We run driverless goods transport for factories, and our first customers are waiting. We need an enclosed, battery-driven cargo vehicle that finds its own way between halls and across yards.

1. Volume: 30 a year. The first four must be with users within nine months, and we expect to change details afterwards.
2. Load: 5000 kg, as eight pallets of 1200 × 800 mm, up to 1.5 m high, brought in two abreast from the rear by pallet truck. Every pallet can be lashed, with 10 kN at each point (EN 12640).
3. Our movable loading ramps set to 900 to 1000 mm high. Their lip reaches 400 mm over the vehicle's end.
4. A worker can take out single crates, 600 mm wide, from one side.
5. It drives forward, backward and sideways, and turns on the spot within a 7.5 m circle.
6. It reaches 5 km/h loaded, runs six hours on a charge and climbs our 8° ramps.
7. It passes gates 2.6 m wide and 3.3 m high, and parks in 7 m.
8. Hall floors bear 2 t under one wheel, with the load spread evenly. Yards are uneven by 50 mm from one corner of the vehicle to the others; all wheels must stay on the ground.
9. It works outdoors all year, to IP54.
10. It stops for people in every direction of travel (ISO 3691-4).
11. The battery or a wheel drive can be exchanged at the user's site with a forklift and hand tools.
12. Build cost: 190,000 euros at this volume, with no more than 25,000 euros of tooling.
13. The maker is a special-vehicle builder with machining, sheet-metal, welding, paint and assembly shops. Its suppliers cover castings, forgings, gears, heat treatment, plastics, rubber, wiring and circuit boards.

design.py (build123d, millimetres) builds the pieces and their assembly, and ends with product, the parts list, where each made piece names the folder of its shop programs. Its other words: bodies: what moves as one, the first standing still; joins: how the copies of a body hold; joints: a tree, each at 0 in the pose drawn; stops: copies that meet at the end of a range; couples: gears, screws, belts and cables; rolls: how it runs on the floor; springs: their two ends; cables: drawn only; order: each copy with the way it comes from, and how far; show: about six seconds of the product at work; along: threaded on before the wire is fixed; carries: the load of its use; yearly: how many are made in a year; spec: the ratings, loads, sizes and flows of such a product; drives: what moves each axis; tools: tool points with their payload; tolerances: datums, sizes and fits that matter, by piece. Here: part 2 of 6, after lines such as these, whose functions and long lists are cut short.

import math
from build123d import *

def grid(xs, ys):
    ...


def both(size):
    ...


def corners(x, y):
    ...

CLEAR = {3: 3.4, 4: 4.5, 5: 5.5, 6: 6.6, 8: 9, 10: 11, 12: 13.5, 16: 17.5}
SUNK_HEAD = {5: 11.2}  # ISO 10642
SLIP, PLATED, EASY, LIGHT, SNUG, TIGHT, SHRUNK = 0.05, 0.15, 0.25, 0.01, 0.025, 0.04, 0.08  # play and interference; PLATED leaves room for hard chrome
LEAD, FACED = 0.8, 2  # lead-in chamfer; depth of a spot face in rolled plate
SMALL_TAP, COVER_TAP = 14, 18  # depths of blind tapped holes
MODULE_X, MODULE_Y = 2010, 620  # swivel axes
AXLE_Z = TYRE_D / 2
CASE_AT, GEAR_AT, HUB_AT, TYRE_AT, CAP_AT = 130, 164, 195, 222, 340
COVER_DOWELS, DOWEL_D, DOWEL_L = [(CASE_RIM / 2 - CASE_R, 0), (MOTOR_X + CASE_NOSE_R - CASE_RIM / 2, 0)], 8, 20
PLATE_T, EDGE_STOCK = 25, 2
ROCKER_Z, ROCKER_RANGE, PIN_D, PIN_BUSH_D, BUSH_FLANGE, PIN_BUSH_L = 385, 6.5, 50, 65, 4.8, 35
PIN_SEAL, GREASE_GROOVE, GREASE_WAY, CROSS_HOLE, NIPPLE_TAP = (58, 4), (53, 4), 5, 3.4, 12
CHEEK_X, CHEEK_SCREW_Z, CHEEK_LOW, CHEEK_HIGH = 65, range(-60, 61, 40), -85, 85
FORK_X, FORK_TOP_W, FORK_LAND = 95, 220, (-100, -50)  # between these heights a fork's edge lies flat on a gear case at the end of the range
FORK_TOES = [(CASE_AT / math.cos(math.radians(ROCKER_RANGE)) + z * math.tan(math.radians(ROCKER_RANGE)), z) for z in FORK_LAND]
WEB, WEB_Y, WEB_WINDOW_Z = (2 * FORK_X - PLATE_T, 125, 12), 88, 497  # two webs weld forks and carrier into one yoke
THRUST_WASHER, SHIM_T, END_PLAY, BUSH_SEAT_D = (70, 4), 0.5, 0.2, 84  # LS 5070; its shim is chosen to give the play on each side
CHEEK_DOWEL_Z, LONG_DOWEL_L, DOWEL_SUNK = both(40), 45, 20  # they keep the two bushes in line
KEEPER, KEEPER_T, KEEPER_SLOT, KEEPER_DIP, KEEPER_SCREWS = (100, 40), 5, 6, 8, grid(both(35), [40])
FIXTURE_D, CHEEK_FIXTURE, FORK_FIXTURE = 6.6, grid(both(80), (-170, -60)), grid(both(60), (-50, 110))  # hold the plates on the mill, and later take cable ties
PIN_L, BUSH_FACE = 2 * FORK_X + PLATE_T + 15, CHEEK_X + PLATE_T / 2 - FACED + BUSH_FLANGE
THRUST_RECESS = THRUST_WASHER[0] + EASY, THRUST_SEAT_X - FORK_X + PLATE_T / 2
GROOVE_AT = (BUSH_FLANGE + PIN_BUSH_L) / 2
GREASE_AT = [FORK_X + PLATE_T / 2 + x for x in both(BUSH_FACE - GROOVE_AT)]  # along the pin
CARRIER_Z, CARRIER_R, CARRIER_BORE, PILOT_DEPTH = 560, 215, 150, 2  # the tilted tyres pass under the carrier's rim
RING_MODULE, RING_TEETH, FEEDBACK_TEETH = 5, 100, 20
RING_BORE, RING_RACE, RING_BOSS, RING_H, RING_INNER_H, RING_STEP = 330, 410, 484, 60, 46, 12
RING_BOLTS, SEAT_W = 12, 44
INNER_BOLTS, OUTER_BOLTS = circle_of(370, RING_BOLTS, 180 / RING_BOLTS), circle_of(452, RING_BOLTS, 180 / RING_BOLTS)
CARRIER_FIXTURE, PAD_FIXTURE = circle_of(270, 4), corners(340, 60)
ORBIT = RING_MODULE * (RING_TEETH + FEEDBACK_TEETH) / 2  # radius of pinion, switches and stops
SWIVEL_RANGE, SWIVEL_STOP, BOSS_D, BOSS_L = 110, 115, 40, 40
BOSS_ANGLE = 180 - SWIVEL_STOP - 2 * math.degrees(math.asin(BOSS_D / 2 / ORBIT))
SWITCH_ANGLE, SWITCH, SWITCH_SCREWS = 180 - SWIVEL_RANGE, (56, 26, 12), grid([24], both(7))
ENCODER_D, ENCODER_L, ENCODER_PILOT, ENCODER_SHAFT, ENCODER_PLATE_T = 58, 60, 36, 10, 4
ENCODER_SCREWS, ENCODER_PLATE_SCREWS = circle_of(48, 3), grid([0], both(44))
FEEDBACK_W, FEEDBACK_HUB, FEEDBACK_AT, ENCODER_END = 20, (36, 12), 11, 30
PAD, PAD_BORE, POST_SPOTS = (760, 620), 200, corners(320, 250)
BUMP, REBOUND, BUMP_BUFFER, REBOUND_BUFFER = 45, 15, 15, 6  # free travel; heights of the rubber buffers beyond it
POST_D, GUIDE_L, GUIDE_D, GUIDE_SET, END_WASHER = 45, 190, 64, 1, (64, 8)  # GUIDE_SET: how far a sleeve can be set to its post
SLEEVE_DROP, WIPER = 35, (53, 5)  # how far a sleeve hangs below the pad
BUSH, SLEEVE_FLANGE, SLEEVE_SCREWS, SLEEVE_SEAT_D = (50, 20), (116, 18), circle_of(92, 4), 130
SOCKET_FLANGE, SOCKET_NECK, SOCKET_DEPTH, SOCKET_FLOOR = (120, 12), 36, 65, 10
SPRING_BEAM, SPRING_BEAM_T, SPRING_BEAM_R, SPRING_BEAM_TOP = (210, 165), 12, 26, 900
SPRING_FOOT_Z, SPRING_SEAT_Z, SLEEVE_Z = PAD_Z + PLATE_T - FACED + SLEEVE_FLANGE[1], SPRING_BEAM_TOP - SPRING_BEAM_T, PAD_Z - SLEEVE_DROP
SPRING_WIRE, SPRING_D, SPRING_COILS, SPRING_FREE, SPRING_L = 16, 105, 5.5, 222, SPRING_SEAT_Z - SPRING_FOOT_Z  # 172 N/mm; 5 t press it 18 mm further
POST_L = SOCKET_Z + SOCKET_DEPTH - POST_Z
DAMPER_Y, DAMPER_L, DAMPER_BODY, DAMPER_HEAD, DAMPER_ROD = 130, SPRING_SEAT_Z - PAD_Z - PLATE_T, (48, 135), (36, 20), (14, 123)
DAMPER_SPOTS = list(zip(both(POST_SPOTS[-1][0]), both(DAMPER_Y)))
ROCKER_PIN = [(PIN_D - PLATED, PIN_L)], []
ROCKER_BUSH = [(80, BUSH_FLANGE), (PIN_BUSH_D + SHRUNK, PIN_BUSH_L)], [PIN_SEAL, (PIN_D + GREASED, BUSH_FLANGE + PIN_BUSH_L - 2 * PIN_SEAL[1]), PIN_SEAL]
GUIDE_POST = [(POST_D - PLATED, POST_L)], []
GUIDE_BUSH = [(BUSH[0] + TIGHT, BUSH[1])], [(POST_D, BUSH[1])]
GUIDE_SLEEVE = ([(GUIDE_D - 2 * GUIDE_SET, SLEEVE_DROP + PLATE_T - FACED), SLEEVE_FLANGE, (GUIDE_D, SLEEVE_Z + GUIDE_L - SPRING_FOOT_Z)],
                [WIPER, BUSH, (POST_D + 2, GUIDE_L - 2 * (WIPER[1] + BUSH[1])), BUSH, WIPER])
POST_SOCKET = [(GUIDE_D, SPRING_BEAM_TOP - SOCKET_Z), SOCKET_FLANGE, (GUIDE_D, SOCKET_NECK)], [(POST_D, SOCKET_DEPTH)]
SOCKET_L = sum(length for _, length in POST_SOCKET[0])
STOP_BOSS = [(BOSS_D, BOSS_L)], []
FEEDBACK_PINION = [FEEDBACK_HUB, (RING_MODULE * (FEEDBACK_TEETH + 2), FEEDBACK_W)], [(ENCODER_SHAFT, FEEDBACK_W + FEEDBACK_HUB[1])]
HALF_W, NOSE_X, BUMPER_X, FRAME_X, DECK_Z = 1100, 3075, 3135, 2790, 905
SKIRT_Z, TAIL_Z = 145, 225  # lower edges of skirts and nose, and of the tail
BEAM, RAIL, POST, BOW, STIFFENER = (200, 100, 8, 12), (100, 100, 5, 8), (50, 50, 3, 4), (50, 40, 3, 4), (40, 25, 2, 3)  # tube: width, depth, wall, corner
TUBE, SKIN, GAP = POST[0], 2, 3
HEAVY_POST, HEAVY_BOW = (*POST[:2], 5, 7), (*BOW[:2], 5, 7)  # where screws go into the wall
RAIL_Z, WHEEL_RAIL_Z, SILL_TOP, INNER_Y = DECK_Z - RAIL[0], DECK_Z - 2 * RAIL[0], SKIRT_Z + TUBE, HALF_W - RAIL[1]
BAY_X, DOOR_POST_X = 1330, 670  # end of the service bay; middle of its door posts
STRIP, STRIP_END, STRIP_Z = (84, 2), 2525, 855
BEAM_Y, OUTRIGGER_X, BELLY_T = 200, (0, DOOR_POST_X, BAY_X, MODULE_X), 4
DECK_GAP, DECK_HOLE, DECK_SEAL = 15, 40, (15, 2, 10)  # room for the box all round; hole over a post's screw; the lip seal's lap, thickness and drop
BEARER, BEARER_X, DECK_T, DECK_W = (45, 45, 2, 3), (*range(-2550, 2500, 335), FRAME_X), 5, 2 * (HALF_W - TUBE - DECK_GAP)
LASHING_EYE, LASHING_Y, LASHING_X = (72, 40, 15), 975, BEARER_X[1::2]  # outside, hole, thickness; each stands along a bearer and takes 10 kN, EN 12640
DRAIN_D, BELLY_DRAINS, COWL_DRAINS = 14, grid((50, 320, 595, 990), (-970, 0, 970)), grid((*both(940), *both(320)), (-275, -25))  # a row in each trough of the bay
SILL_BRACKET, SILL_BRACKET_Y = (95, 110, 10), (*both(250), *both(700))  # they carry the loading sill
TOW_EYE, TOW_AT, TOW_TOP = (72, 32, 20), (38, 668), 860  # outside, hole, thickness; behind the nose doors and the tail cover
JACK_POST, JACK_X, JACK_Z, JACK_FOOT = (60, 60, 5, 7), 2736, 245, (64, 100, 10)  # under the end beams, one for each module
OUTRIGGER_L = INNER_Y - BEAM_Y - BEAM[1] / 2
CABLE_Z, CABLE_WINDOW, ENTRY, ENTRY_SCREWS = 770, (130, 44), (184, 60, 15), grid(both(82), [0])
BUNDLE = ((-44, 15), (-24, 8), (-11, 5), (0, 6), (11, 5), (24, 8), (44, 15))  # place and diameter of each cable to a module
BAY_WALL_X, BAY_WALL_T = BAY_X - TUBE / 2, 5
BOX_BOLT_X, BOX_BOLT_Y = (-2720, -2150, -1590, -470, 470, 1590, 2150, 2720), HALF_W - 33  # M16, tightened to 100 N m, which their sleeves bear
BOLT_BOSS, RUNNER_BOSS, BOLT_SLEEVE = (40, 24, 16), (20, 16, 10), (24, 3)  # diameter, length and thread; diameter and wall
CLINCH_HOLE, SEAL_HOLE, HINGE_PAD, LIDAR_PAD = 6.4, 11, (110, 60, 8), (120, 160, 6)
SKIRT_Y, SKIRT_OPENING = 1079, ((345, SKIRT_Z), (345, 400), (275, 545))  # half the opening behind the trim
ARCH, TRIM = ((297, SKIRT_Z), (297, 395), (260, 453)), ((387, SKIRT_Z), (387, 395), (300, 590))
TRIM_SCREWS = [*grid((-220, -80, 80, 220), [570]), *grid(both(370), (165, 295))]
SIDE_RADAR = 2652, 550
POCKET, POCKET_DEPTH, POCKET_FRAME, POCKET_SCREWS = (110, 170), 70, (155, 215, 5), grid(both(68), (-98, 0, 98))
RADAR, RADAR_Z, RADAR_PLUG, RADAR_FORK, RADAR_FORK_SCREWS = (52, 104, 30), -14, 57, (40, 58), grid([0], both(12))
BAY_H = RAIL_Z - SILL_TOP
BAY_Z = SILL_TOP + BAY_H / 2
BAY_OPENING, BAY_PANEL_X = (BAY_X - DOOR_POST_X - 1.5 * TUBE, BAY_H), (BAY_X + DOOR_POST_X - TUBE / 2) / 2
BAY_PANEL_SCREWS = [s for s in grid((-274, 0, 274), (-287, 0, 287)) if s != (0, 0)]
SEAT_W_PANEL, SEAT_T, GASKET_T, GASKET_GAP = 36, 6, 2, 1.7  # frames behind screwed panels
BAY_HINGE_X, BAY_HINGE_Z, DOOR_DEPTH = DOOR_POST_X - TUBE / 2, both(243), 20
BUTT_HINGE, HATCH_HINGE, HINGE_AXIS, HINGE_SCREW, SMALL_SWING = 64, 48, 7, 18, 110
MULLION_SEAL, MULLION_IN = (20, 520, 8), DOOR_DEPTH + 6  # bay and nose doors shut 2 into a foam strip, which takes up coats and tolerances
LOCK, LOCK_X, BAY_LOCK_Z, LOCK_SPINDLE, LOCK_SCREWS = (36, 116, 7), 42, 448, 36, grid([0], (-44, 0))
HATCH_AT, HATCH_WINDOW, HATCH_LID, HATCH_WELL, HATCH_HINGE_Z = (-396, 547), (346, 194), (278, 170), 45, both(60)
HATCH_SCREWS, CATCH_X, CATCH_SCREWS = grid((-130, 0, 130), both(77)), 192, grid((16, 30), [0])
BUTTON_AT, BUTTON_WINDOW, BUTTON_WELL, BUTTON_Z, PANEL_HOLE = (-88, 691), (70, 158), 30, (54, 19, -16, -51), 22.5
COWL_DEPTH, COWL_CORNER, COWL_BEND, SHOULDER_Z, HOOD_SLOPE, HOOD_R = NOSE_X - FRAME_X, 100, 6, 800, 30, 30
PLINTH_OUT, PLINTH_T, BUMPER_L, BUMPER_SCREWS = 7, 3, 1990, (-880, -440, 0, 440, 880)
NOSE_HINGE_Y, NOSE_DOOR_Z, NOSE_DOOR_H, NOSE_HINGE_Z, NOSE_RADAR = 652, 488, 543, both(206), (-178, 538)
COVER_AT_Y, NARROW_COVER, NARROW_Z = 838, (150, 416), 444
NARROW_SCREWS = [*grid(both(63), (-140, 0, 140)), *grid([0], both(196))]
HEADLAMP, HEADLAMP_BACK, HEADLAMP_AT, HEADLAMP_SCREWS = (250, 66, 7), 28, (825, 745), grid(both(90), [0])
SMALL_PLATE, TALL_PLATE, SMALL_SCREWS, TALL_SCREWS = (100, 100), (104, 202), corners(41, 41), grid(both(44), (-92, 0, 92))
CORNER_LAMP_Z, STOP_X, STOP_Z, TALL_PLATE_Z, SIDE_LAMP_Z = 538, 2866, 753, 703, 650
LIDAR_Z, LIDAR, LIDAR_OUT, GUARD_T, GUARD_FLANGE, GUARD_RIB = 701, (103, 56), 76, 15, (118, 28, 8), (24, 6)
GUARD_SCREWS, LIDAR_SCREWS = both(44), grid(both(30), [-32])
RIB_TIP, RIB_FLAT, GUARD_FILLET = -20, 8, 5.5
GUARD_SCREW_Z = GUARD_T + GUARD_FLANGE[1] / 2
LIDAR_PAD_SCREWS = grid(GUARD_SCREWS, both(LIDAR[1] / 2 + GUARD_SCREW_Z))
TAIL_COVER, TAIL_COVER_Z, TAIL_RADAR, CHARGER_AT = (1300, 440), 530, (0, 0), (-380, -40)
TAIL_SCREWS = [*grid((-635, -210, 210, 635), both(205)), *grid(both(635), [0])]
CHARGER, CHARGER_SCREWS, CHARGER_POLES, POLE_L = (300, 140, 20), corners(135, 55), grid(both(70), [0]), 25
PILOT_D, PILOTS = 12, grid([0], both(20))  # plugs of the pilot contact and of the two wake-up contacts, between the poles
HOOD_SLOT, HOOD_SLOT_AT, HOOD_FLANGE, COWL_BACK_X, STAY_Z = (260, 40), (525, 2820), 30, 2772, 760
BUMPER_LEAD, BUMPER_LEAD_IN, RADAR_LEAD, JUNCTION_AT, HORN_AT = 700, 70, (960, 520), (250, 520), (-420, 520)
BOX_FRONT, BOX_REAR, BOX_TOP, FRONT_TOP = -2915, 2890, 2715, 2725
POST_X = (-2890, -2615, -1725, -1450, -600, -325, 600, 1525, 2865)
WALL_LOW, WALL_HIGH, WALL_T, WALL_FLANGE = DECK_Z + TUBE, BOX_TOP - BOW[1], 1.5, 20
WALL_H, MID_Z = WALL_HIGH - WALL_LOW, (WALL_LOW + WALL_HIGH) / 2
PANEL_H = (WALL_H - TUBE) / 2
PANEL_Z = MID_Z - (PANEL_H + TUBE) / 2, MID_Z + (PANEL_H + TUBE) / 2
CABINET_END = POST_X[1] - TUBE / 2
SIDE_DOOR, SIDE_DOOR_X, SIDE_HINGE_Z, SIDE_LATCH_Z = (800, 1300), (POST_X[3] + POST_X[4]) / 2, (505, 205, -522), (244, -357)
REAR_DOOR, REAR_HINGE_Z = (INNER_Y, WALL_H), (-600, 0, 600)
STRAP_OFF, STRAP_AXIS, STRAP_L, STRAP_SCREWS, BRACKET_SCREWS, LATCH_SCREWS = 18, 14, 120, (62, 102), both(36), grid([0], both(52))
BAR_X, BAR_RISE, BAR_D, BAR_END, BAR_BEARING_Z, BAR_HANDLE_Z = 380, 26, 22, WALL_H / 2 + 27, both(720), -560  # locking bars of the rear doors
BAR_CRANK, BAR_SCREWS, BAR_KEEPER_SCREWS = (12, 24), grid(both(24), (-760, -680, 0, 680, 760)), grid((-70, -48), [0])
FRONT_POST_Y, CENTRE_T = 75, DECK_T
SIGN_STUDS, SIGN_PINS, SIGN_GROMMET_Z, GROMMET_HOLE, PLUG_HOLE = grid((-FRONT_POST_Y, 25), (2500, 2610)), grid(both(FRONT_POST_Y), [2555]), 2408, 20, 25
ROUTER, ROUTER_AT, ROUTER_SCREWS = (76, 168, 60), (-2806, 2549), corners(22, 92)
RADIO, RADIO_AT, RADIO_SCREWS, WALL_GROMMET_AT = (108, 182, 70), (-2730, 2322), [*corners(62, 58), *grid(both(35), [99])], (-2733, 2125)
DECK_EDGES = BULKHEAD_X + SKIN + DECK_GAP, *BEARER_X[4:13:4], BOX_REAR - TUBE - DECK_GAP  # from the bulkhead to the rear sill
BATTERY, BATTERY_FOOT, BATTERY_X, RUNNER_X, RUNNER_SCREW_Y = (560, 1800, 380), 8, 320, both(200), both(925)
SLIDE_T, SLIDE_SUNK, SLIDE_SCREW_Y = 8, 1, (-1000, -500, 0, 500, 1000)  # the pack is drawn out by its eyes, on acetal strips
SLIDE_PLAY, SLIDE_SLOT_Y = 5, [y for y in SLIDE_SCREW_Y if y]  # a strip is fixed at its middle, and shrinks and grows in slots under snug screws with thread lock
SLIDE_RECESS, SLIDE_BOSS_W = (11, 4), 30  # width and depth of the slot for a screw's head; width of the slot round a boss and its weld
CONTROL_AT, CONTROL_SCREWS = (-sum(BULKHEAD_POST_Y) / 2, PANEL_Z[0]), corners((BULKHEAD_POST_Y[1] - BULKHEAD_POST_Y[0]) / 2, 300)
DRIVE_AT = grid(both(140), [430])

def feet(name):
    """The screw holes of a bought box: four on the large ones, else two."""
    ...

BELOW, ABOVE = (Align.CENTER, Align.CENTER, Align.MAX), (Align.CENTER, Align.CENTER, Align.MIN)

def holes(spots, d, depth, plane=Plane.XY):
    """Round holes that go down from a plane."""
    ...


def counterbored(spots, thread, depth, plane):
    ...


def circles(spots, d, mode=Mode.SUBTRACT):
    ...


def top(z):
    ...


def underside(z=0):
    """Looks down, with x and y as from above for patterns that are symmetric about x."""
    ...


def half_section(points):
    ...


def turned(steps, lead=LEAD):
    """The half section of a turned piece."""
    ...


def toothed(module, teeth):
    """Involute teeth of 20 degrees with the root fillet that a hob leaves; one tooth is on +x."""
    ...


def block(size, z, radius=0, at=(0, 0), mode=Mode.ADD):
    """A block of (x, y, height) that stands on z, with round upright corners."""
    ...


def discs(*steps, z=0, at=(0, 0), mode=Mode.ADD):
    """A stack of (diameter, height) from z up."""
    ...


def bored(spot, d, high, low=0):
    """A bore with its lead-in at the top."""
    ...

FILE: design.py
# ================================================================ Rocker, swivel and suspension
def edge_plane(x=0, y=0):
    """The edge of a plate that lies at x or at y; the plane's x runs along the edge."""
    return Plane((x, y, PLATE_T / 2), (0, 1, 0) if x else (1, 0, 0), (x, y, 0))


def make_cheek(stock=0):
    """Around the rocker pin; with stock, the laser blank."""
    w, axle = CASE_AT + stock, AXLE_Z - ROCKER_Z
    with BuildPart() as cheek:
        with BuildSketch():
            half = [(w, axle + CHEEK_LOW), (w, axle + CHEEK_HIGH), (CASE_AT - 10, axle + CHEEK_HIGH), (60, 55)]
            Polygon(*half, *[(-x, y) for x, y in half[::-1]], align=None)
            circles([(0, axle)], 80)
            circles([(0, 0)], PIN_BUSH_D - 2 * stock)
        extrude(amount=PLATE_T)
        if not stock:
            holes([(0, 0)], BUSH_SEAT_D, FACED, top(PLATE_T))
            bored((0, 0), PIN_BUSH_D, PLATE_T - FACED)
            holes(CHEEK_FIXTURE, FIXTURE_D, PLATE_T, top(PLATE_T))
            for x in both(w):
                holes([(axle + z, 0) for z in CHEEK_SCREW_Z], 12, 34, edge_plane(x))
                holes([(axle + z, 0) for z in CHEEK_DOWEL_Z], DOWEL_D, DOWEL_SUNK, edge_plane(x))
    return cheek.part


def make_fork(stock=0):
    """Around the rocker pin; with stock, the laser blank. Its bore, thrust seat and lands are cut once the yoke is welded."""
    with BuildPart() as fork:
        with BuildSketch():
            (toe, heel), flank = FORK_TOES, [(FORK_TOP_W / 2, z) for z in (0, CARRIER_Z - ROCKER_Z)]
            half = [(toe[0] + stock, toe[1]), (heel[0] + stock, heel[1]), *[heel] * bool(stock), *flank]
            Polygon(*symmetric(half), align=None)
            circles([(0, 0)], PIN_D - 2 * stock)
        extrude(amount=PLATE_T)
        if not stock:
            bored((0, 0), PIN_D, PLATE_T)
            holes([(0, 0)], *THRUST_RECESS, underside())
            holes(FORK_FIXTURE, FIXTURE_D, PLATE_T, top(PLATE_T))
            holes(KEEPER_SCREWS, 8, 18, top(PLATE_T))
    return fork.part


def make_fork_web():
    """Hangs from the carrier at y = 0; the cables pass through its window."""
    with BuildPart() as web:
        block(WEB, -WEB[2], at=(0, -WEB[1] / 2))
        window(CABLE_WINDOW, (0, WEB_WINDOW_Z - CARRIER_Z), 20, depth=WEB[2])
    return web.part


def thrust_ring(t):
    with BuildPart() as ring:
        discs((THRUST_WASHER[0], t))
        holes([(0, 0)], PIN_D + EASY, t, top(t))
    return ring.part


def make_thrust_washer():
    return thrust_ring(THRUST_WASHER[1])


def make_thrust_shim():
    return thrust_ring(SHIM_T)


def make_rocker_pin():
    """A nipple in each end greases one bush, on the side that bears no load."""
    with BuildPart() as pin:
        revolve(turned(ROCKER_PIN), Axis.Z)
        block((PIN_D, 2 * KEEPER_DIP, KEEPER_SLOT), 2 * FORK_X + PLATE_T - 0.5, at=(0, PIN_D / 2), mode=Mode.SUBTRACT)
        for end, z in zip((underside(), top(PIN_L)), GREASE_AT):
            holes([(0, 0)], 6, NIPPLE_TAP, end)
            holes([(0, 0)], GREASE_WAY, abs(z - end.origin.Z) + GREASE_WAY, end)
            holes([(0, 0)], CROSS_HOLE, PIN_D / 2, Plane((0, PIN_D / 2, z), z_dir=(0, 1, 0)))
    return pin.part


def make_rocker_bush():
    with BuildPart() as bush:
        revolve(turned(ROCKER_BUSH, 0.5), Axis.Z)
        discs(GREASE_GROOVE, z=GROOVE_AT - GREASE_GROOVE[1] / 2, mode=Mode.SUBTRACT)
    return bush.part


def lip_seal(shaft, seat):
    """Its lip lies at the top."""
    lip, out, high = shaft / 2 - 0.3, seat[0] / 2, seat[1]
    with BuildPart() as seal:
        revolve(half_section([(out, 0), (out, high), (lip, high), (lip + 1.5, high - 1.5), (lip + 1.5, 0)]), Axis.Z)
    return seal.part


def make_pin_seal():
    return lip_seal(PIN_D, PIN_SEAL)


def make_keeper():
    with BuildPart() as keeper:
        block((*KEEPER, KEEPER_T), 0, 4, (0, PIN_D / 2 - KEEPER_DIP + 0.3 + KEEPER[1] / 2))
        holes(KEEPER_SCREWS, CLEAR[8], KEEPER_T, top(KEEPER_T))
    return keeper.part


def ring_seat(d, z):
    """The machined seat and pilot of one race."""
    revolve(half_section([(d / 2 - SEAT_W, z), (d / 2, z), (d / 2, z + PILOT_DEPTH), (d / 2 - SEAT_W, z + PILOT_DEPTH)]), Axis.Z, mode=Mode.SUBTRACT)


def on_orbit(angle, x=0, y=0):
    return tuple((Rot(0, 0, angle) * Pos(ORBIT + x, y)).position)[:2]


def make_carrier(blank=False):
    with BuildPart() as carrier:
        with BuildSketch() as outline:
            Circle(CARRIER_R)
            for angle in (0, *both((BOSS_ANGLE + SWITCH_ANGLE) / 2)):
                with PolarLocations(ORBIT - 55, 1, angle):
                    RectangleRounded(*(220, 110) if angle else (230, 130), 30)
            fillet([v for v in outline.vertices() if abs(math.hypot(v.X, v.Y) - CARRIER_R) < 0.1 and abs(v.Y) > 1], 25)
            circles([(0, 0)], CARRIER_BORE)
            circles([(ORBIT, 0)], ENCODER_D + 6)
        extrude(amount=PLATE_T)
        if not blank:
            face = top(PLATE_T)
            ring_seat(RING_RACE, PLATE_T - PILOT_DEPTH)
            holes(INNER_BOLTS, 16, PLATE_T, face)
            holes(CARRIER_FIXTURE, FIXTURE_D, PLATE_T, face)
            holes([on_orbit(a) for a in both(BOSS_ANGLE)], CLEAR[16], PLATE_T, face)
            holes([on_orbit(0, *s) for s in ENCODER_PLATE_SCREWS], 5, SMALL_TAP, face)
            holes([on_orbit(a, *s) for a in both(SWITCH_ANGLE) for s in SWITCH_SCREWS], 4, SMALL_TAP, face)
    return carrier.part


def make_inner_race():
    with BuildPart() as race:
        revolve(turned(([(RING_RACE - EASY, 20), (RING_RACE + 16, 18), (RING_RACE - SLIP, RING_INNER_H - 38)], [(RING_BORE, RING_INNER_H)])), Axis.Z)
        counterbored(INNER_BOLTS, 16, RING_INNER_H, top(RING_INNER_H))
    return race.part


def make_outer_race():
    with BuildPart() as race:
        extrude(Pos(0, 0, RING_STEP) * toothed(RING_MODULE, RING_TEETH), RING_H - RING_STEP - 10, dir=(0, 0, 1))
        discs((RING_BOSS - EASY, 10), z=RING_H - 10)
        discs((RING_RACE + 1, 19.95), (RING_RACE + 16.1, 18.1), (RING_RACE + 1, RING_H), mode=Mode.SUBTRACT)
        holes(OUTER_BOLTS, 16, 34, top(RING_H))
    return race.part


def make_stop_boss():
    with BuildPart() as boss:
        revolve(turned(STOP_BOSS), Axis.Z)
        holes([(0, 0)], 16, BOSS_L, top(BOSS_L))
    return boss.part


def make_proximity_switch():
    with BuildPart() as switch:
        block(SWITCH, 0, 3, (10, 0))
        holes(SWITCH_SCREWS, CLEAR[4], SWITCH[2], top(SWITCH[2]))
    return switch.part


def make_encoder_plate():
    with BuildPart() as plate:
        block((72, 108, ENCODER_PLATE_T), 0, 16)
        face = top(ENCODER_PLATE_T)
        holes([(0, 0)], ENCODER_PILOT + 0.3, ENCODER_PLATE_T, face)
        holes(ENCODER_SCREWS, CLEAR[4], ENCODER_PLATE_T, face)
        holes(ENCODER_PLATE_SCREWS, CLEAR[5], ENCODER_PLATE_T, face)
    return plate.part


def make_encoder_case():
    with BuildPart() as case:
        discs((16, 15), (ENCODER_D, ENCODER_L), (ENCODER_PILOT, 10), z=-ENCODER_L - 15)
        discs((20.1, 10.1), (12.05, 30), z=-20.05, mode=Mode.SUBTRACT)
        holes(ENCODER_SCREWS, 4, 9)
    return case.part


def make_encoder_shaft():
    with BuildPart() as shaft:
        discs((20, 10), (12, 10 + FEEDBACK_AT), (ENCODER_SHAFT - 0.03, ENCODER_END - FEEDBACK_AT), z=-20)
        block((2, ENCODER_SHAFT, 18), ENCODER_END - 18, at=(ENCODER_SHAFT / 2, 0), mode=Mode.SUBTRACT)
    return shaft.part


SET_SCREW_PLANE = Plane((FEEDBACK_HUB[0] / 2, 0, FEEDBACK_HUB[1] / 2), z_dir=(1, 0, 0))


def make_feedback_pinion():
    with BuildPart() as gear:
        revolve(turned(FEEDBACK_PINION, 0.5), Axis.Z)
        extrude(toothed(RING_MODULE, FEEDBACK_TEETH), 2 * FEEDBACK_W, dir=(0, 0, 1), mode=Mode.INTERSECT)
        holes([(0, 0)], 5, FEEDBACK_HUB[0] / 2, SET_SCREW_PLANE)
    return gear.part


def make_pad(blank=False):
    """Its underside, with the ring's pilot, is z = 0. The four sleeves stand on one milled plane, parallel to the ring's seat."""
    with BuildPart() as pad:
        with BuildSketch():
            RectangleRounded(*PAD, 60)
            circles(grid([0], both(PAD[1] / 2 + 560)), 1220)
            circles([(0, 0)], PAD_BORE)
            circles(POST_SPOTS, GUIDE_D)
        extrude(amount=PLATE_T)
        if not blank:
            ring_seat(RING_BOSS, 0)
            holes(POST_SPOTS, SLEEVE_SEAT_D, FACED, top(PLATE_T))
            holes(PAD_FIXTURE, FIXTURE_D, PLATE_T, top(PLATE_T))
            holes([*OUTER_BOLTS, (-ORBIT, 0)], CLEAR[16], PLATE_T, top(PLATE_T))
            holes(DAMPER_SPOTS, 16, PLATE_T, top(PLATE_T))
            holes([(x + dx, y + dy) for x, y in POST_SPOTS for dx, dy in SLEEVE_SCREWS], CLEAR[10] + GUIDE_SET, PLATE_T, top(PLATE_T))
    return pad.part


def make_guide_sleeve():
    with BuildPart() as sleeve:
        revolve(turned(GUIDE_SLEEVE), Axis.Z)
        holes(SLEEVE_SCREWS, 10, SLEEVE_FLANGE[1], top(SPRING_FOOT_Z - SLEEVE_Z))
    return sleeve.part


def make_guide_bush():
    with BuildPart() as bush:
        revolve(turned(GUIDE_BUSH), Axis.Z)
    return bush.part


def make_post_wiper():
    return lip_seal(POST_D, WIPER)


def buffer(height):
    with BuildPart() as ring:
        revolve(turned(([(GUIDE_D, height)], [(POST_D + 1, height)]), 1), Axis.Z)
    return ring.part


def make_bump_buffer():
    return buffer(BUMP_BUFFER)


def make_rebound_buffer():
    return buffer(REBOUND_BUFFER)


def make_damper_body():
    """Stands on the pad, with its stud in it."""
    with BuildPart() as body:
        discs((16, 20), DAMPER_BODY, z=-20)
        chamfer(body.edges().sort_by(Axis.Z)[-1], 3)
        for y in both(DAMPER_BODY[0] / 2):
            block((DAMPER_BODY[0], 7, 18), 0, at=(0, y), mode=Mode.SUBTRACT)  # spanner flats
        holes([(0, 0)], DAMPER_ROD[0] + 0.1, DAMPER_BODY[1] - 15, top(DAMPER_BODY[1]))
    return body.part


def make_damper_rod():
    with BuildPart() as rod:
        discs(DAMPER_ROD, DAMPER_HEAD, z=DAMPER_L - DAMPER_HEAD[1] - DAMPER_ROD[1])
        holes([(0, 0)], 12, COVER_TAP, top(DAMPER_L))
    return rod.part


def make_post_socket():
    """The four of a module are bored in one set-up once the frame is welded."""
    with BuildPart() as socket:
        revolve(turned(POST_SOCKET), Axis.Z)
        counterbored([(0, 0)], 16, SOCKET_L - SOCKET_DEPTH, top(SOCKET_L))
    return socket.part


def make_guide_post():
    with BuildPart() as post:
        revolve(turned(GUIDE_POST), Axis.Z)
        for end in (top(POST_L), underside()):
            holes([(0, 0)], 16, 38, end)
    return post.part


def make_end_washer():
    with BuildPart() as washer:
        discs(END_WASHER)
        holes([(0, 0)], CLEAR[16], END_WASHER[1], top(END_WASHER[1]))
    return washer.part


def make_spring():
    with BuildPart() as spring:
        discs((SPRING_D, SPRING_L))
        discs((SPRING_D - 2 * SPRING_WIRE, SPRING_L), mode=Mode.SUBTRACT)
    return spring.part


# ================================================================ Tube and sheet features
def box_tube(section, length, bores=(), mitres=(0, 0), through=False):
    """Along x, with its outer face on z = 0. bores: (x, y, diameter) in that face. At a mitre +y is the long side."""
    w, h, wall, r = section
    with BuildPart() as tube:
        with BuildSketch(Plane.YZ), Locations((0, -h / 2)):
            RectangleRounded(w, h, r)
            RectangleRounded(w - 2 * wall, h - 2 * wall, r - wall, mode=Mode.SUBTRACT)
        extrude(amount=length / 2, both=True)
        for way, mitre in zip((-1, 1), mitres):
            if mitre:
                split(bisect_by=Plane((way * length / 2, w / 2, 0), z_dir=(way, -1, 0)), keep=Keep.BOTTOM)
        for x, y, d in bores:
            holes([(x, y)], d, h if through else wall)
    return tube.part


def bent(points, t, r, plane=Plane.XZ):
    """The section of a bent sheet. The points run clockwise along its outside."""
    with BuildSketch(plane) as section:
        with BuildLine():
            FilletPolyline(*points, radius=r + t)
            offset(amount=t, side=Side.RIGHT)
        make_face()
    return section.sketch


def tray(size, depth, t=SKIN, closed=False):
    """A sheet with four edges folded down; its outer face is z = 0. closed: the flanges meet corner to corner, to be welded tight."""
    edge, relief = 2 * t, 2 * t + 0.25
    block((size[0] - 2 * edge, size[1] - 2 * edge, t), -t)
    for angle, (half, span) in ((0, size), (90, size[::-1])):
        flange = bent([(half / 2 - (relief if closed else edge + 1), 0), (half / 2, 0), (half / 2, -depth)], t, t)
        for turn in (angle, angle + 180):
            extrude(Rot(0, 0, turn) * flange, span / 2 - (t + 0.15 if closed else relief), both=True)
    if closed:
        with Locations(*corners(size[0] / 2, size[1] / 2)):
            Box(2 * relief, 2 * relief, 2 * relief, mode=Mode.SUBTRACT)


def window(size, at=(0, 0), radius=0, plane=Plane.XY, depth=SKIN):
    with BuildSketch(plane) as opening, Locations(at):
        RectangleRounded(*size[:2], radius) if radius else Rectangle(*size[:2])
    extrude(opening.sketch, -depth, mode=Mode.SUBTRACT)


def moved(pattern, at):
    return [(at[0] + x, at[1] + y) for x, y in pattern]


def grown(size, by):
    return size[0] + by, size[1] + by


def plate(size, t, *drilled, radius=0, opening=None):
    """A flat plate under z = 0. drilled: (pattern, diameter) pairs."""
    with BuildPart() as flat:
        block((*size[:2], t), -t, radius)
        if opening:
            window(opening, radius=4, depth=t)
        for pattern, d in drilled:
            holes(pattern, d, t)
    return flat.part


def symmetric(half):
    return [*half, *[(-x, y) for x, y in half[::-1]]]


def pocket_window(at, plane=Plane.XY):
    window(grown(POCKET, 8), at, 2, plane)


def nut_holes(name):
    """The holes of a sheet's self-clinching nuts."""
    for plane, pattern in NUTS[name]:
        holes(pattern, CLINCH_HOLE, SKIN, plane)


def hinge_screws(height):
    return both(height / 2 - 13)


# ================================================================ Chassis frame
def make_main_beam():
    return box_tube(BEAM, 2 * (FRAME_X - BEAM[1]))

def make_end_beam():
    return box_tube(BEAM, 2 * INNER_Y)


def make_tie():
    return box_tube(BEAM, 2 * BEAM_Y - BEAM[1])


def make_outrigger():
    return box_tube(RAIL, OUTRIGGER_L)


def make_side_rail():
    return box_tube(RAIL, 2 * FRAME_X, [(x, BOX_BOLT_Y - INNER_Y - RAIL[0] / 2, BOLT_BOSS[0]) for x in BOX_BOLT_X])


def weld_boss(d, length, thread):
    """Along x; it is welded into a tube and dressed flush, under the battery with the top of the slide strip"""
    with BuildPart() as boss:
        with BuildSketch(Plane.YZ):
            Circle(d / 2)
            Circle(thread / 2, mode=Mode.SUBTRACT)
        extrude(amount=length)
    return boss.part


def make_bolt_boss():
    """Wide enough to be drilled where the box's sleeve falls."""
    return weld_boss(*BOLT_BOSS)


def make_runner_boss():
    return weld_boss(*RUNNER_BOSS)


def make_wheel_rail():
    return box_tube(RAIL, FRAME_X - BAY_X + TUBE)


def make_spring_beam():
    """A folded channel along y; the middle of its top is abreast of the swivel axis."""
    (w, h), inner = SPRING_BEAM, MODULE_Y - INNER_Y + OUTRIGGER_L
    with BuildPart() as beam:
        extrude(Pos(0, -inner) * bent([(-w / 2, -h), (-w / 2, 0), (w / 2, 0), (w / 2, -h)], SPRING_BEAM_T, SPRING_BEAM_R), OUTRIGGER_L, dir=(0, 1, 0))
        holes(grid([0], both(POST_SPOTS[-1][1])), GUIDE_D + GUIDE_SET, SPRING_BEAM_T)
        holes(grid([0], both(DAMPER_Y)), CLEAR[12], SPRING_BEAM_T)
        window(CABLE_WINDOW, (0, CABLE_Z - SPRING_BEAM_TOP), 20, Plane.YZ.offset(w), 2 * w)
    return beam.part


def make_sill():
    return box_tube(POST, 2 * BAY_X)


def make_cross_sill():
    return box_tube(POST, 2 * (HALF_W - TUBE))


def make_runner():
    return box_tube(HEAVY_POST, 2 * (HALF_W - TUBE), [*((y, 0, RUNNER_BOSS[0]) for y in RUNNER_SCREW_Y), *((y, 0, 5) for y in SLIDE_SCREW_Y)])


def slide_slots(places, width, depth):
    with BuildSketch() as slots, Locations(*grid(places, [0])):
        SlotCenterToCenter(2 * SLIDE_PLAY, width)
    extrude(slots.sketch, depth, dir=(0, 0, -1), mode=Mode.SUBTRACT)


def make_slide_strip(blank=False):
    with BuildPart() as strip:
        add(plate((2 * (HALF_W - TUBE), TUBE), SLIDE_T, radius=5))
        slide_slots(RUNNER_SCREW_Y, SLIDE_BOSS_W, SLIDE_T)
        if not blank:
            slide_slots(SLIDE_SLOT_Y, CLEAR[5], SLIDE_T)
            slide_slots(SLIDE_SLOT_Y, *SLIDE_RECESS)
            mouth = SUNK_HEAD[5] / 2 + SLIDE_SUNK
            holes([(0, 0)], CLEAR[5], SLIDE_T)
            Cone(CLEAR[5] / 2, mouth, mouth - CLEAR[5] / 2, align=BELOW, mode=Mode.SUBTRACT)
    return strip.part


def make_bay_post():
    return box_tube(POST, WHEEL_RAIL_Z - SILL_TOP)


def make_door_post():
    return box_tube(HEAVY_POST, BAY_H, [(z + s, TUBE / 2 - HINGE_SCREW, 5) for z in BAY_HINGE_Z for s in hinge_screws(BUTT_HINGE)])


def make_mullion():
    return box_tube(POST, BAY_H)


def make_nose_post():
    return box_tube(POST, WHEEL_RAIL_Z - SKIRT_Z)


def make_tail_post():
    return box_tube(POST, WHEEL_RAIL_Z - TAIL_Z)


def make_nose_mullion():
    return box_tube(POST, STAY_Z + TUBE / 2 + 5 - SILL_TOP)


def make_nose_stay():
    return box_tube(POST, COWL_DEPTH - MULLION_IN - TUBE)


def make_mullion_seal():
    return plate(MULLION_SEAL, MULLION_SEAL[2])


def make_rail_strip():
    return plate((FRAME_X + STRIP_END, STRIP[0]), STRIP[1])


def make_bearer():
    return box_tube(BEARER, DECK_W)


DECK_HOLES = [(end * (MODULE_X + x), axis + end * y) for end in both(1) for axis in both(MODULE_Y) for x, y in (*POST_SPOTS, *DAMPER_SPOTS)]


def deck_plate(start, stop):
    """The screws of guide posts and dampers are reached through it"""
    inside = [(x - (start + stop) / 2, y) for x, y in DECK_HOLES if start < x < stop]
    return plate((stop - start, DECK_W), DECK_T, *[(inside, DECK_HOLE)] * bool(inside))


def make_front_deck_plate():
    return deck_plate(*DECK_EDGES[:2])


def make_deck_plate():
    return deck_plate(*DECK_EDGES[1:3])


def make_end_deck_plate():
    return deck_plate(*DECK_EDGES[-2:])


def make_deck_seal():
    """Laps the deck's edge; the box folds its lip down as it is lowered, in any gap from 7 to 23"""
    (lap, t, drop), deck, reach = DECK_SEAL, (DECK_EDGES[-1] - DECK_EDGES[0], DECK_W), DECK_GAP + 0.4
    level = lambda out, z: Pos(0, 0, z) * Rectangle(*grown(deck, 2 * out), mode=Mode.PRIVATE)
    outside, inside = [level(reach, -drop), level(1, t)], [level(reach - 3, -drop), level(0, 0)]
    with BuildPart() as seal:
        loft(outside)
        loft(inside, mode=Mode.SUBTRACT)
        window(grown(deck, -2 * lap), plane=top(t), depth=t)
    return seal.part


def make_lashing_eye():
    """Stands on the deck at y = 0"""
    outside, hole, t = LASHING_EYE
    with BuildPart() as eye:
        with BuildSketch():
            Rectangle(outside, outside / 2, align=(Align.CENTER, Align.MIN))
            circles([(0, outside / 2)], outside, Mode.ADD)
            circles([(0, outside / 2)], hole)
        extrude(amount=t / 2, both=True)
    return eye.part


def make_sill_bracket():
    """From the end beam's face, under the tail hood and clear of its flange"""
    reach, high, t = SILL_BRACKET
    with BuildPart() as bracket:
        with BuildSketch():
            Polygon((0, -high), (15, -high), (reach, -20), (reach, 0), (8, 0), (8, -HOOD_FLANGE), (0, -HOOD_FLANGE), align=None)
        extrude(amount=t / 2, both=True)
    return bracket.part


def make_tow_eye():
    """From the end beam's face, with y up from the floor"""
    (outside, hole, t), (x, z) = TOW_EYE, TOW_AT
    with BuildPart() as eye:
        with BuildSketch():
            Polygon((0, DECK_Z - BEAM[0]), (x - outside / 2, z), (x + outside / 2, z), (x + outside / 2, z + outside), (t, TOW_TOP), (0, TOW_TOP), align=None)
            circles([TOW_AT], outside, Mode.ADD)
            circles([TOW_AT], hole)
        extrude(amount=t / 2, both=True)
    return eye.part


def make_jack_post():
    return box_tube(JACK_POST, DECK_Z - BEAM[0] - JACK_Z)


def make_jack_foot():
    return plate(JACK_FOOT, JACK_FOOT[2], ([(0, 0)], 20), radius=8)  # the hole takes the spigot of the jack's saddle


def make_belly_plate():
    return plate((BAY_X, 2 * HALF_W), BELLY_T, (moved(BELLY_DRAINS, (-BAY_X / 2, 0)), DRAIN_D))


def make_bay_wall():
    """Shuts the bay off from the wheels, and carries the servo drives."""
    beam = BEAM_Y + BEAM[1] / 2, BEAM_Y - BEAM[1] / 2
    half = [(HALF_W - TUBE, SILL_TOP), (HALF_W - TUBE, WHEEL_RAIL_Z), (INNER_Y, WHEEL_RAIL_Z), (INNER_Y, RAIL_Z), (beam[0], RAIL_Z), (beam[0], WHEEL_RAIL_Z), (beam[1], WHEEL_RAIL_Z), (beam[1], DECK_Z - 1)]
    with BuildPart() as wall:
        with BuildSketch():
            Polygon(*symmetric(half), align=None)
        extrude(amount=BAY_WALL_T, dir=(0, 0, -1))
        for y in both(MODULE_Y):
            window(CABLE_WINDOW, (y, CABLE_Z), 20, depth=BAY_WALL_T)
            holes(moved(ENTRY_SCREWS, (y, CABLE_Z)), 5, BAY_WALL_T)
            for at in moved(DRIVE_AT, (y, 0)):
                holes(moved(feet("Servo drive"), at), 5, BAY_WALL_T)
    return wall.part


def split_entry(size, screws, cables):
    """A frame in two halves, whose slit grommets close round cables that have their plugs on"""
    with BuildPart() as entry:
        block(size, 0, 10)
        block((size[0], 1, 1) if size[0] > size[1] else (1, size[1], 1), size[2] - 1, mode=Mode.SUBTRACT)
        holes(screws, CLEAR[5], size[2], top(size[2]))
        for x, y, d in cables:
            holes([(x, y)], d, size[2], top(size[2]))
    return entry.part


def make_cable_entry():
    return split_entry(ENTRY, ENTRY_SCREWS, [(x, 0, d) for x, d in BUNDLE])


# ================================================================ Skirts, bay panels and doors
SKIRT_RADAR = SIDE_RADAR[0] - MODULE_X, SIDE_RADAR[1]


def skirt(name, corner):
    """Around the axle's place on the floor, x toward the vehicle's end; it serves left and right."""
    inner, outer = BAY_X - MODULE_X, FRAME_X - TUBE - MODULE_X
    with BuildPart() as sheet:
        with BuildSketch() as outline:
            Polygon((inner, SKIRT_Z), *symmetric(SKIRT_OPENING)[::-1], (outer, SKIRT_Z), (outer, WHEEL_RAIL_Z), (inner, WHEEL_RAIL_Z), align=None)
            if corner:
                fillet(outline.vertices().group_by(Axis.X)[-1].sort_by(Axis.Y)[0], corner)
        extrude(amount=SKIN / 2, both=True)
        pocket_window(SKIRT_RADAR, top(SKIN / 2))
        nut_holes(name)
    return sheet.part


def make_front_skirt():
    return skirt("Front skirt", 0)


def make_rear_skirt():
    return skirt("Rear skirt", 45)


def make_arch_trim():
    with BuildPart() as trim:
        with BuildSketch() as outline:
            Polygon(*symmetric(TRIM), *symmetric(ARCH)[::-1], align=None)
            for (x, y), radius in zip((*ARCH, *TRIM[1:]), (50, 70, 35, 120, 70)):
                fillet([v for v in outline.vertices() if math.dist((abs(v.X), v.Y), (x, y)) < 0.1], radius)
        extrude(amount=SKIN, dir=(0, 0, -1))
        holes(TRIM_SCREWS, CLEAR[5], SKIN)
    return trim.part


def make_bay_panel():
    return plate(grown(BAY_OPENING, -2 * GAP), SKIN, (BAY_PANEL_SCREWS, CLEAR[6]), radius=3)


def make_bay_seat():
    return plate(BAY_OPENING, SEAT_T, (BAY_PANEL_SCREWS, 6), opening=grown(BAY_OPENING, -2 * SEAT_W_PANEL))


def make_bay_gasket():
    return plate(grown(BAY_OPENING, -2 * GAP), GASKET_T, (BAY_PANEL_SCREWS, 7), opening=grown(BAY_OPENING, -2 * SEAT_W_PANEL))


def small_door(name, hand, span, height, lock_z):
    """One leaf of a pair, drawn from where the two meet. hand: -1 is hinged on the left."""
    with BuildPart() as door:
        with BuildPart() as leaf:
            tray((span - 4, height - 2 * GAP), DOOR_DEPTH)
        add(leaf.part.moved(Pos(hand * span / 2, 0)), mode=Mode.REPLACE)
        nut_holes(name)
        holes(moved(LOCK_SCREWS, (hand * LOCK_X, lock_z)), CLEAR[4], SKIN)
        holes([(hand * LOCK_X, lock_z + LOCK_SPINDLE)], PANEL_HOLE, SKIN)
    return door.part


def make_left_bay_door():
    return small_door("Left bay door", -1, BAY_HINGE_X, BAY_H, BAY_LOCK_Z - BAY_Z)


def make_right_bay_door():
    return small_door("Right bay door", 1, BAY_HINGE_X, BAY_H, BAY_LOCK_Z - BAY_Z)


HATCH, BUTTONS = moved([HATCH_AT, BUTTON_AT], (0, -BAY_Z))
HATCH_AXIS = -HATCH_WINDOW[0] / 2


def make_hatch_door():
    with BuildPart() as door:
        add(small_door("Hatch door", -1, BAY_HINGE_X, BAY_H, BAY_LOCK_Z - BAY_Z))
        window(HATCH_WINDOW, HATCH, 2)
        window(BUTTON_WINDOW, BUTTONS, 2)
    return door.part


def make_hatch_well():
    with BuildPart() as well:
        tray(grown(HATCH_WINDOW, 2 * SKIN + 2), HATCH_WELL)
        nut_holes("Hatch well")
        holes([(0, 0)], 40, SKIN)
    return well.part


def make_button_well():
    with BuildPart() as well:
        tray(grown(BUTTON_WINDOW, 2 * SKIN + 2), BUTTON_WELL)
        holes(grid([0], BUTTON_Z), PANEL_HOLE, SKIN)
    return well.part


def make_hatch_lid():
    with BuildPart() as lid:
        with BuildSketch():
            Rectangle(*HATCH_LID)
            with Locations(*grid([HATCH_AXIS + 2], HATCH_HINGE_Z)):
                Rectangle(60, HATCH_HINGE - 2, align=(Align.MIN, Align.CENTER))
            with Locations((-HATCH_AXIS - 4, 0)):
                Rectangle(60, 26, align=(Align.MAX, Align.CENTER))
            RectangleRounded(*grown(HATCH_LID, -44), 6, mode=Mode.SUBTRACT)
        extrude(amount=-SKIN)
        nut_holes("Hatch lid")
    return lid.part


def make_hatch_pane():
    return plate(grown(HATCH_LID, -2), SKIN, (HATCH_SCREWS, CLEAR[5]), radius=6)


def make_pocket_frame():
    return plate(POCKET_FRAME, POCKET_FRAME[2], (POCKET_SCREWS, CLEAR[5]), radius=6, opening=POCKET)


def make_pocket():
    with BuildPart() as pocket:
        tray(grown(POCKET, 2 * SKIN), POCKET_DEPTH)
        holes(RADAR_FORK_SCREWS, CLEAR[5], SKIN)
        holes([(0, RADAR_PLUG)], GROMMET_HOLE, SKIN)
    return pocket.part


RADAR_PIVOT = POCKET_DEPTH - SKIN + RADAR_Z - RADAR[2] / 2 + 5  # from the back of the pocket


def make_radar_fork():
    """The radar tilts between its two legs, and their screws clamp it."""
    half = RADAR[0] / 2 + SKIN
    with BuildPart() as fork:
        extrude(bent([(-half, -RADAR_FORK[1]), (-half, 0), (half, 0), (half, -RADAR_FORK[1])], SKIN, SKIN), RADAR_FORK[0] / 2, both=True)
        nut_holes("Radar fork")
        holes([(0, -RADAR_PIVOT)], CLEAR[5], 2 * half, Plane.YZ.offset(half))
    return fork.part


# ================================================================ Cowls
CORNER_X = HALF_W - COWL_CORNER
ROOT2, LEAN = math.sqrt(2), math.tan(math.radians(HOOD_SLOPE))
HOOD_RUN = (DECK_Z - SHOULDER_Z) * LEAN


def facet(hand):
    """The cowl's chamfered corner, with its origin in the middle on the floor."""
    return Plane((hand * (CORNER_X + COWL_CORNER / 2), 0, -COWL_CORNER / 2), (1, 0, -hand), (hand, 0, 1))


def flank(hand):
    """The cowl's side, with its origin on the floor under the stop button."""
    return Plane((hand * HALF_W, 0, STOP_X - NOSE_X), (0, 0, -hand), (hand, 0, 0))


def cowl_face(low):
    """Face, corners and sides in one sheet, with the seats of lidar, lamps and stop buttons. The lidar is on the +x corner."""
    cut = HOOD_R * math.tan(math.radians(45 - HOOD_SLOPE / 2))
    edge = lambda depth: ROOT2 * (depth - COWL_CORNER / 2) - SKIN
    start, crown = edge(0) + SKIN + 3.6, HOOD_RUN + cut
    with BuildPart() as face:
        outline = symmetric([(HALF_W, -COWL_DEPTH), (HALF_W, -COWL_CORNER), (CORNER_X, 0)])[::-1]
        extrude(Pos(0, low + TUBE) * bent(outline, SKIN, COWL_BEND), DECK_Z - low - TUBE, dir=(0, 1, 0))
        window((2 * CORNER_X, 400), (0, SHOULDER_Z + 199), depth=10)
        for hand in both(1):
            half_turn = math.radians(45 - HOOD_SLOPE / 2)
            with BuildSketch(facet(hand).offset(1)):
                with BuildLine():
                    knee = hand * edge(HOOD_RUN - cut * math.sin(math.radians(HOOD_SLOPE))), DECK_Z - cut * math.cos(math.radians(HOOD_SLOPE))
                    Polyline((hand * edge(crown), DECK_Z), (hand * edge(crown), DECK_Z + 9), (hand * (start - 20), DECK_Z + 9), (hand * (start - 20), SHOULDER_Z - 1), (hand * start, SHOULDER_Z - 1),
                             (hand * start, SHOULDER_Z + (start - edge(0)) / ROOT2 / LEAN), knee)
                    ThreePointArc(knee, (hand * edge(crown - HOOD_R * math.sin(half_turn)), DECK_Z - HOOD_R * (1 - math.cos(half_turn))), (hand * edge(crown), DECK_Z))
                make_face()
            extrude(amount=-20, mode=Mode.SUBTRACT)
            holes([(0, CORNER_LAMP_Z)], 60, SKIN, facet(hand))
            at, size = ((0, TALL_PLATE_Z), TALL_PLATE) if hand > 0 else ((0, STOP_Z), SMALL_PLATE)
            window(grown(size, -40), at, 8, flank(hand))
        holes([(0, LIDAR_Z)], GROMMET_HOLE, SKIN, facet(1))
        holes(moved(LIDAR_PAD_SCREWS, (0, LIDAR_Z)), CLEAR[5], SKIN, facet(1))
    return face.part


def make_lidar_pad():
    return plate(LIDAR_PAD, LIDAR_PAD[2], (LIDAR_PAD_SCREWS, 5), ([(0, 0)], GROMMET_HOLE + 8), radius=8)  # behind the corner


def make_nose_face():
    with BuildPart() as face:
        add(cowl_face(SKIRT_Z))
        window((2 * NOSE_HINGE_Y, NOSE_DOOR_H), (0, NOSE_DOOR_Z), 2)
        nut_holes("Nose face")
        for hand in both(1):
            window(grown(NARROW_COVER, -48), (hand * COVER_AT_Y, NARROW_Z), 8)
            lamp = hand * HEADLAMP_AT[0], HEADLAMP_AT[1]
            window((140, 40), lamp, 12)
            holes(moved(HEADLAMP_SCREWS, lamp), CLEAR[4], SKIN)
    return face.part


def make_tail_face():
    with BuildPart() as face:
        add(cowl_face(TAIL_Z))
        window(grown(TAIL_COVER, -60), (0, TAIL_COVER_Z), 10)
        nut_holes("Tail face")
    return face.part


def make_tail_hood():
    """Slope and top of a cowl, trimmed to fit between its corners; its flange is welded to the end beam."""
    inset = SKIN * math.tan(math.radians(22.5))
    with BuildLine(Plane.YZ) as ridge:
        FilletPolyline((SHOULDER_Z, 0), (DECK_Z, -HOOD_RUN), (DECK_Z, -COWL_DEPTH), (DECK_Z - HOOD_FLANGE, -COWL_DEPTH), radius=(HOOD_R, 2 * SKIN))
    with BuildPart() as room:
        with BuildSketch(Plane.XZ) as plan:
            Polygon(*symmetric([(HALF_W - SKIN, -COWL_DEPTH - 5), (HALF_W - SKIN, -COWL_CORNER - inset), (CORNER_X - inset - SKIN - 5, 5)]), align=None)
            fillet(plan.vertices().group_by(Axis.Y)[1], COWL_BEND)
        extrude(amount=2 * DECK_Z, dir=(0, 1, 0))
    skin = [(Face.extrude(Pos(-HALF_W, 0) * edge, (2 * HALF_W, 0, 0)) & room.part).faces()[0] for edge in ridge.edges()]
    with BuildPart() as hood:
        shell = Shell(skin)
        add(Solid.thicken(shell, -SKIN * math.copysign(1, shell.faces().sort_by(Axis.Y)[-1].normal_at().Y)))
    return hood.part


def make_nose_hood():
    with BuildPart() as hood:
        add(make_tail_hood())
        window(HOOD_SLOT, (HOOD_SLOT_AT[0], NOSE_X - HOOD_SLOT_AT[1]), 12, Plane((0, DECK_Z, 0), (1, 0, 0), (0, 1, 0)))  # cables rise into the cabinet
    return hood.part


def make_cowl_floor():
    """x across, y outward from the cowl's face."""
    with BuildPart() as floor:
        with BuildSketch() as outline:
            Polygon(*symmetric([(HALF_W - TUBE - 1, COWL_BACK_X - NOSE_X), (HALF_W - TUBE - 1, -COWL_DEPTH), (HALF_W, -COWL_DEPTH), (HALF_W, PLINTH_OUT)]), align=None)
            fillet(outline.vertices().group_by(Axis.Y)[-1], COWL_CORNER)
            circles([(BUMPER_LEAD, -BUMPER_LEAD_IN)], SEAL_HOLE)
            circles(COWL_DRAINS, DRAIN_D)
        extrude(amount=PLINTH_T, dir=(0, 0, -1))
    return floor.part


def make_plinth():
    high = TUBE - PLINTH_T
    with BuildPart() as band:
        extrude(bent(symmetric([(HALF_W, -COWL_DEPTH - PLINTH_OUT), (HALF_W, 0)])[::-1], PLINTH_T, COWL_CORNER - PLINTH_T), high, dir=(0, 1, 0))
        holes(grid(BUMPER_SCREWS, [TUBE / 2]), CLEAR[5], PLINTH_T)
        holes([(BUMPER_LEAD, TUBE / 2)], SEAL_HOLE, PLINTH_T)
    return band.part


def cowl_back(name, low):
    """Shuts a cowl off from the wheels."""
    high = WHEEL_RAIL_Z - low - TUBE + PLINTH_T
    with BuildPart() as back:
        block((2 * (HALF_W - TUBE), high, SKIN), -SKIN, at=(0, WHEEL_RAIL_Z - high / 2))
        nut_holes(name)
        holes(grid(both(RADAR_LEAD[0]), [RADAR_LEAD[1]]), GROMMET_HOLE, SKIN)
    return back.part


def make_nose_back():
    return cowl_back("Nose back", SKIRT_Z)


def make_tail_back():
    return cowl_back("Tail back", TAIL_Z)


DOOR_RADAR = NOSE_RADAR[0], NOSE_RADAR[1] - NOSE_DOOR_Z


def make_radar_door():
    with BuildPart() as door:
        add(small_door("Radar door", -1, NOSE_HINGE_Y, NOSE_DOOR_H, 0))
        pocket_window(DOOR_RADAR)
    return door.part


def make_nose_door():
    return small_door("Nose door", 1, NOSE_HINGE_Y, NOSE_DOOR_H, 0)


def make_narrow_cover():
    return plate(NARROW_COVER, SKIN, (NARROW_SCREWS, CLEAR[5]), radius=10)


def make_tail_cover():
    with BuildPart() as cover:
        add(plate(TAIL_COVER, SKIN, (TAIL_SCREWS, CLEAR[5]), (moved(CHARGER_POLES, CHARGER_AT), 32), (moved(PILOTS, CHARGER_AT), PILOT_D + 6), radius=10))
        pocket_window(TAIL_RADAR)
        nut_holes("Tail cover")
    return cover.part


def make_small_plate():
    return plate(SMALL_PLATE, SKIN, (SMALL_SCREWS, CLEAR[5]), ([(0, 0)], PANEL_HOLE), radius=5)


def make_tall_plate():
    return plate(TALL_PLATE, SKIN, (TALL_SCREWS, CLEAR[5]), (grid([0], (STOP_Z - TALL_PLATE_Z, SIDE_LAMP_Z - TALL_PLATE_Z)), PANEL_HOLE), radius=5)


def guard_outline():
    """Around the lidar's axis; the cowl lies toward +y."""
    with BuildSketch() as outline:
        Circle(LIDAR_OUT - 1)
        Rectangle(GUARD_FLANGE[0], LIDAR_OUT, align=(Align.CENTER, Align.MIN))
        fillet([v for v in outline.vertices() if 0 < v.Y < LIDAR_OUT - 1 and abs(v.X) > 1], 12)
    return outline.sketch


def make_lidar_guard():
    """The plate over the lidar, with its flange and two ribs."""
    (w, high, t), (rib_x, rib_t) = GUARD_FLANGE, GUARD_RIB
    with BuildPart() as guard:
        extrude(guard_outline(), GUARD_T)
        block((w, t, high), GUARD_T, at=(0, LIDAR_OUT - t / 2))
        for x in both(rib_x):
            with BuildSketch(Plane.YZ.offset(x)):
                Polygon((RIB_TIP, GUARD_T), (LIDAR_OUT - t, GUARD_T), (LIDAR_OUT - t, GUARD_T + high), (LIDAR_OUT - t - RIB_FLAT, GUARD_T + high), align=None)
            extrude(amount=rib_t / 2, both=True)
        for x, wide in ((0, 2 * rib_x - rib_t), *((x, 60) for x in both(rib_x + rib_t / 2 + 30))):
            with BuildSketch(top(GUARD_T)):
                with Locations((x, LIDAR_OUT - t - RIB_FLAT / 2)):
                    Rectangle(wide, RIB_FLAT)
                with Locations((x, LIDAR_OUT - t - 20)):
                    RectangleRounded(wide, 40, GUARD_FILLET, mode=Mode.SUBTRACT)
                with Locations((0, LIDAR_OUT - t)):
                    Rectangle(2 * rib_x + 30, 20, mode=Mode.INTERSECT)
            extrude(amount=high)
        holes(grid(GUARD_SCREWS, [GUARD_SCREW_Z]), CLEAR[5], t, Plane.XZ.offset(t - LIDAR_OUT))
    return guard.part


def make_lidar_shelf():
    with BuildPart() as shelf:
        add(make_lidar_guard())
        holes(LIDAR_SCREWS, CLEAR[5], GUARD_T, top(GUARD_T))
    return shelf.part


# ================================================================ Cargo box
BOLT_OFF = BOX_BOLT_Y - HALF_W + TUBE / 2


def make_cabinet_sill():
    """Mitred at +x; turned over, it serves the other side."""
    return box_tube(POST, CABINET_END - BOX_FRONT, [((BOX_FRONT + CABINET_END) / 2 - BOX_BOLT_X[0], BOLT_OFF, BOLT_SLEEVE[0])], (0, 1), True)


def make_bottom_rail():
    return box_tube(POST, BOX_REAR - CABINET_END, [(x - (BOX_REAR + CABINET_END) / 2, BOLT_OFF, BOLT_SLEEVE[0]) for x in BOX_BOLT_X[1:]], (0, 1), True)


def make_bolt_sleeve():
    """Along x; it keeps a box bolt from crushing the rail"""
    with BuildPart() as sleeve:
        with BuildSketch(Plane.YZ):
            Circle(BOLT_SLEEVE[0] / 2)
            Circle(BOLT_SLEEVE[0] / 2 - BOLT_SLEEVE[1], mode=Mode.SUBTRACT)
        extrude(amount=TUBE)
    return sleeve.part


def make_end_rail():
    return box_tube(POST, 2 * HALF_W, mitres=(1, 1))


def make_top_rail():
    return box_tube(BOW, BOX_REAR - BOX_FRONT - TUBE, mitres=(0, 1))


def keeper_rail(section):
    """Across the rear, tapped in its outer side for the keepers of the locking bars."""
    side = Plane((0, section[0] / 2, 0), (1, 0, 0), (0, 1, 0))
    low = BAR_END - WALL_H / 2 if section == HEAVY_BOW else TUBE - BAR_END + WALL_H / 2
    with BuildPart() as rail:
        add(box_tube(section, 2 * HALF_W, mitres=(1, 1)))
        holes([(y, low) for x, _ in BAR_KEEPER_SCREWS for y in both(REAR_DOOR[0] / 2 - BAR_X - x)], 5, section[2], side)
    return rail.part


def make_rear_sill():
    return keeper_rail(HEAVY_POST)


def make_rear_top_rail():
    return keeper_rail(HEAVY_BOW)


def make_corner_post():
    return box_tube(POST, FRONT_TOP - WALL_LOW, mitres=(0, 1))


def make_wall_post():
    return box_tube(POST, WALL_H)


def hinge_post(heights):
    return box_tube(HEAVY_POST, WALL_H, [(z + s, STRAP_OFF - TUBE / 2, 5) for z in heights for s in BRACKET_SCREWS])


def make_hinge_post():
    return hinge_post(SIDE_HINGE_Z)


def make_rear_jamb():
    return hinge_post(REAR_HINGE_Z)


def sign_post(y):
    return box_tube(POST, WALL_H, [(z - MID_Z, 0, 3) for x, z in (*SIGN_STUDS, *SIGN_PINS) if x == y])


def make_stud_post():
    return sign_post(-FRONT_POST_Y)


def make_pin_post():
    return sign_post(FRONT_POST_Y)


def make_plate_post():
    return box_tube(HEAVY_POST, WALL_H, [(CONTROL_AT[1] - MID_Z + z, 0, 5) for _, z in CONTROL_SCREWS[:2]])


def make_mid_rail(length):
    return box_tube(POST, length)


def make_bow():
    return box_tube(BOW, 2 * (HALF_W - TUBE))


def make_wall_panel(width):
    with BuildPart() as panel:
        tray((width, PANEL_H), WALL_FLANGE, WALL_T)
    return panel.part


ON_RADIO_PANEL = Plane((-(POST_X[0] + POST_X[1]) / 2, -PANEL_Z[1], 0))


def make_radio_panel():
    with BuildPart() as panel:
        tray((POST_X[1] - POST_X[0] - TUBE, PANEL_H), WALL_FLANGE)
        nut_holes("Radio panel")
        holes([WALL_GROMMET_AT, ROUTER_AT, RADIO_AT], GROMMET_HOLE, SKIN, ON_RADIO_PANEL)
    return panel.part
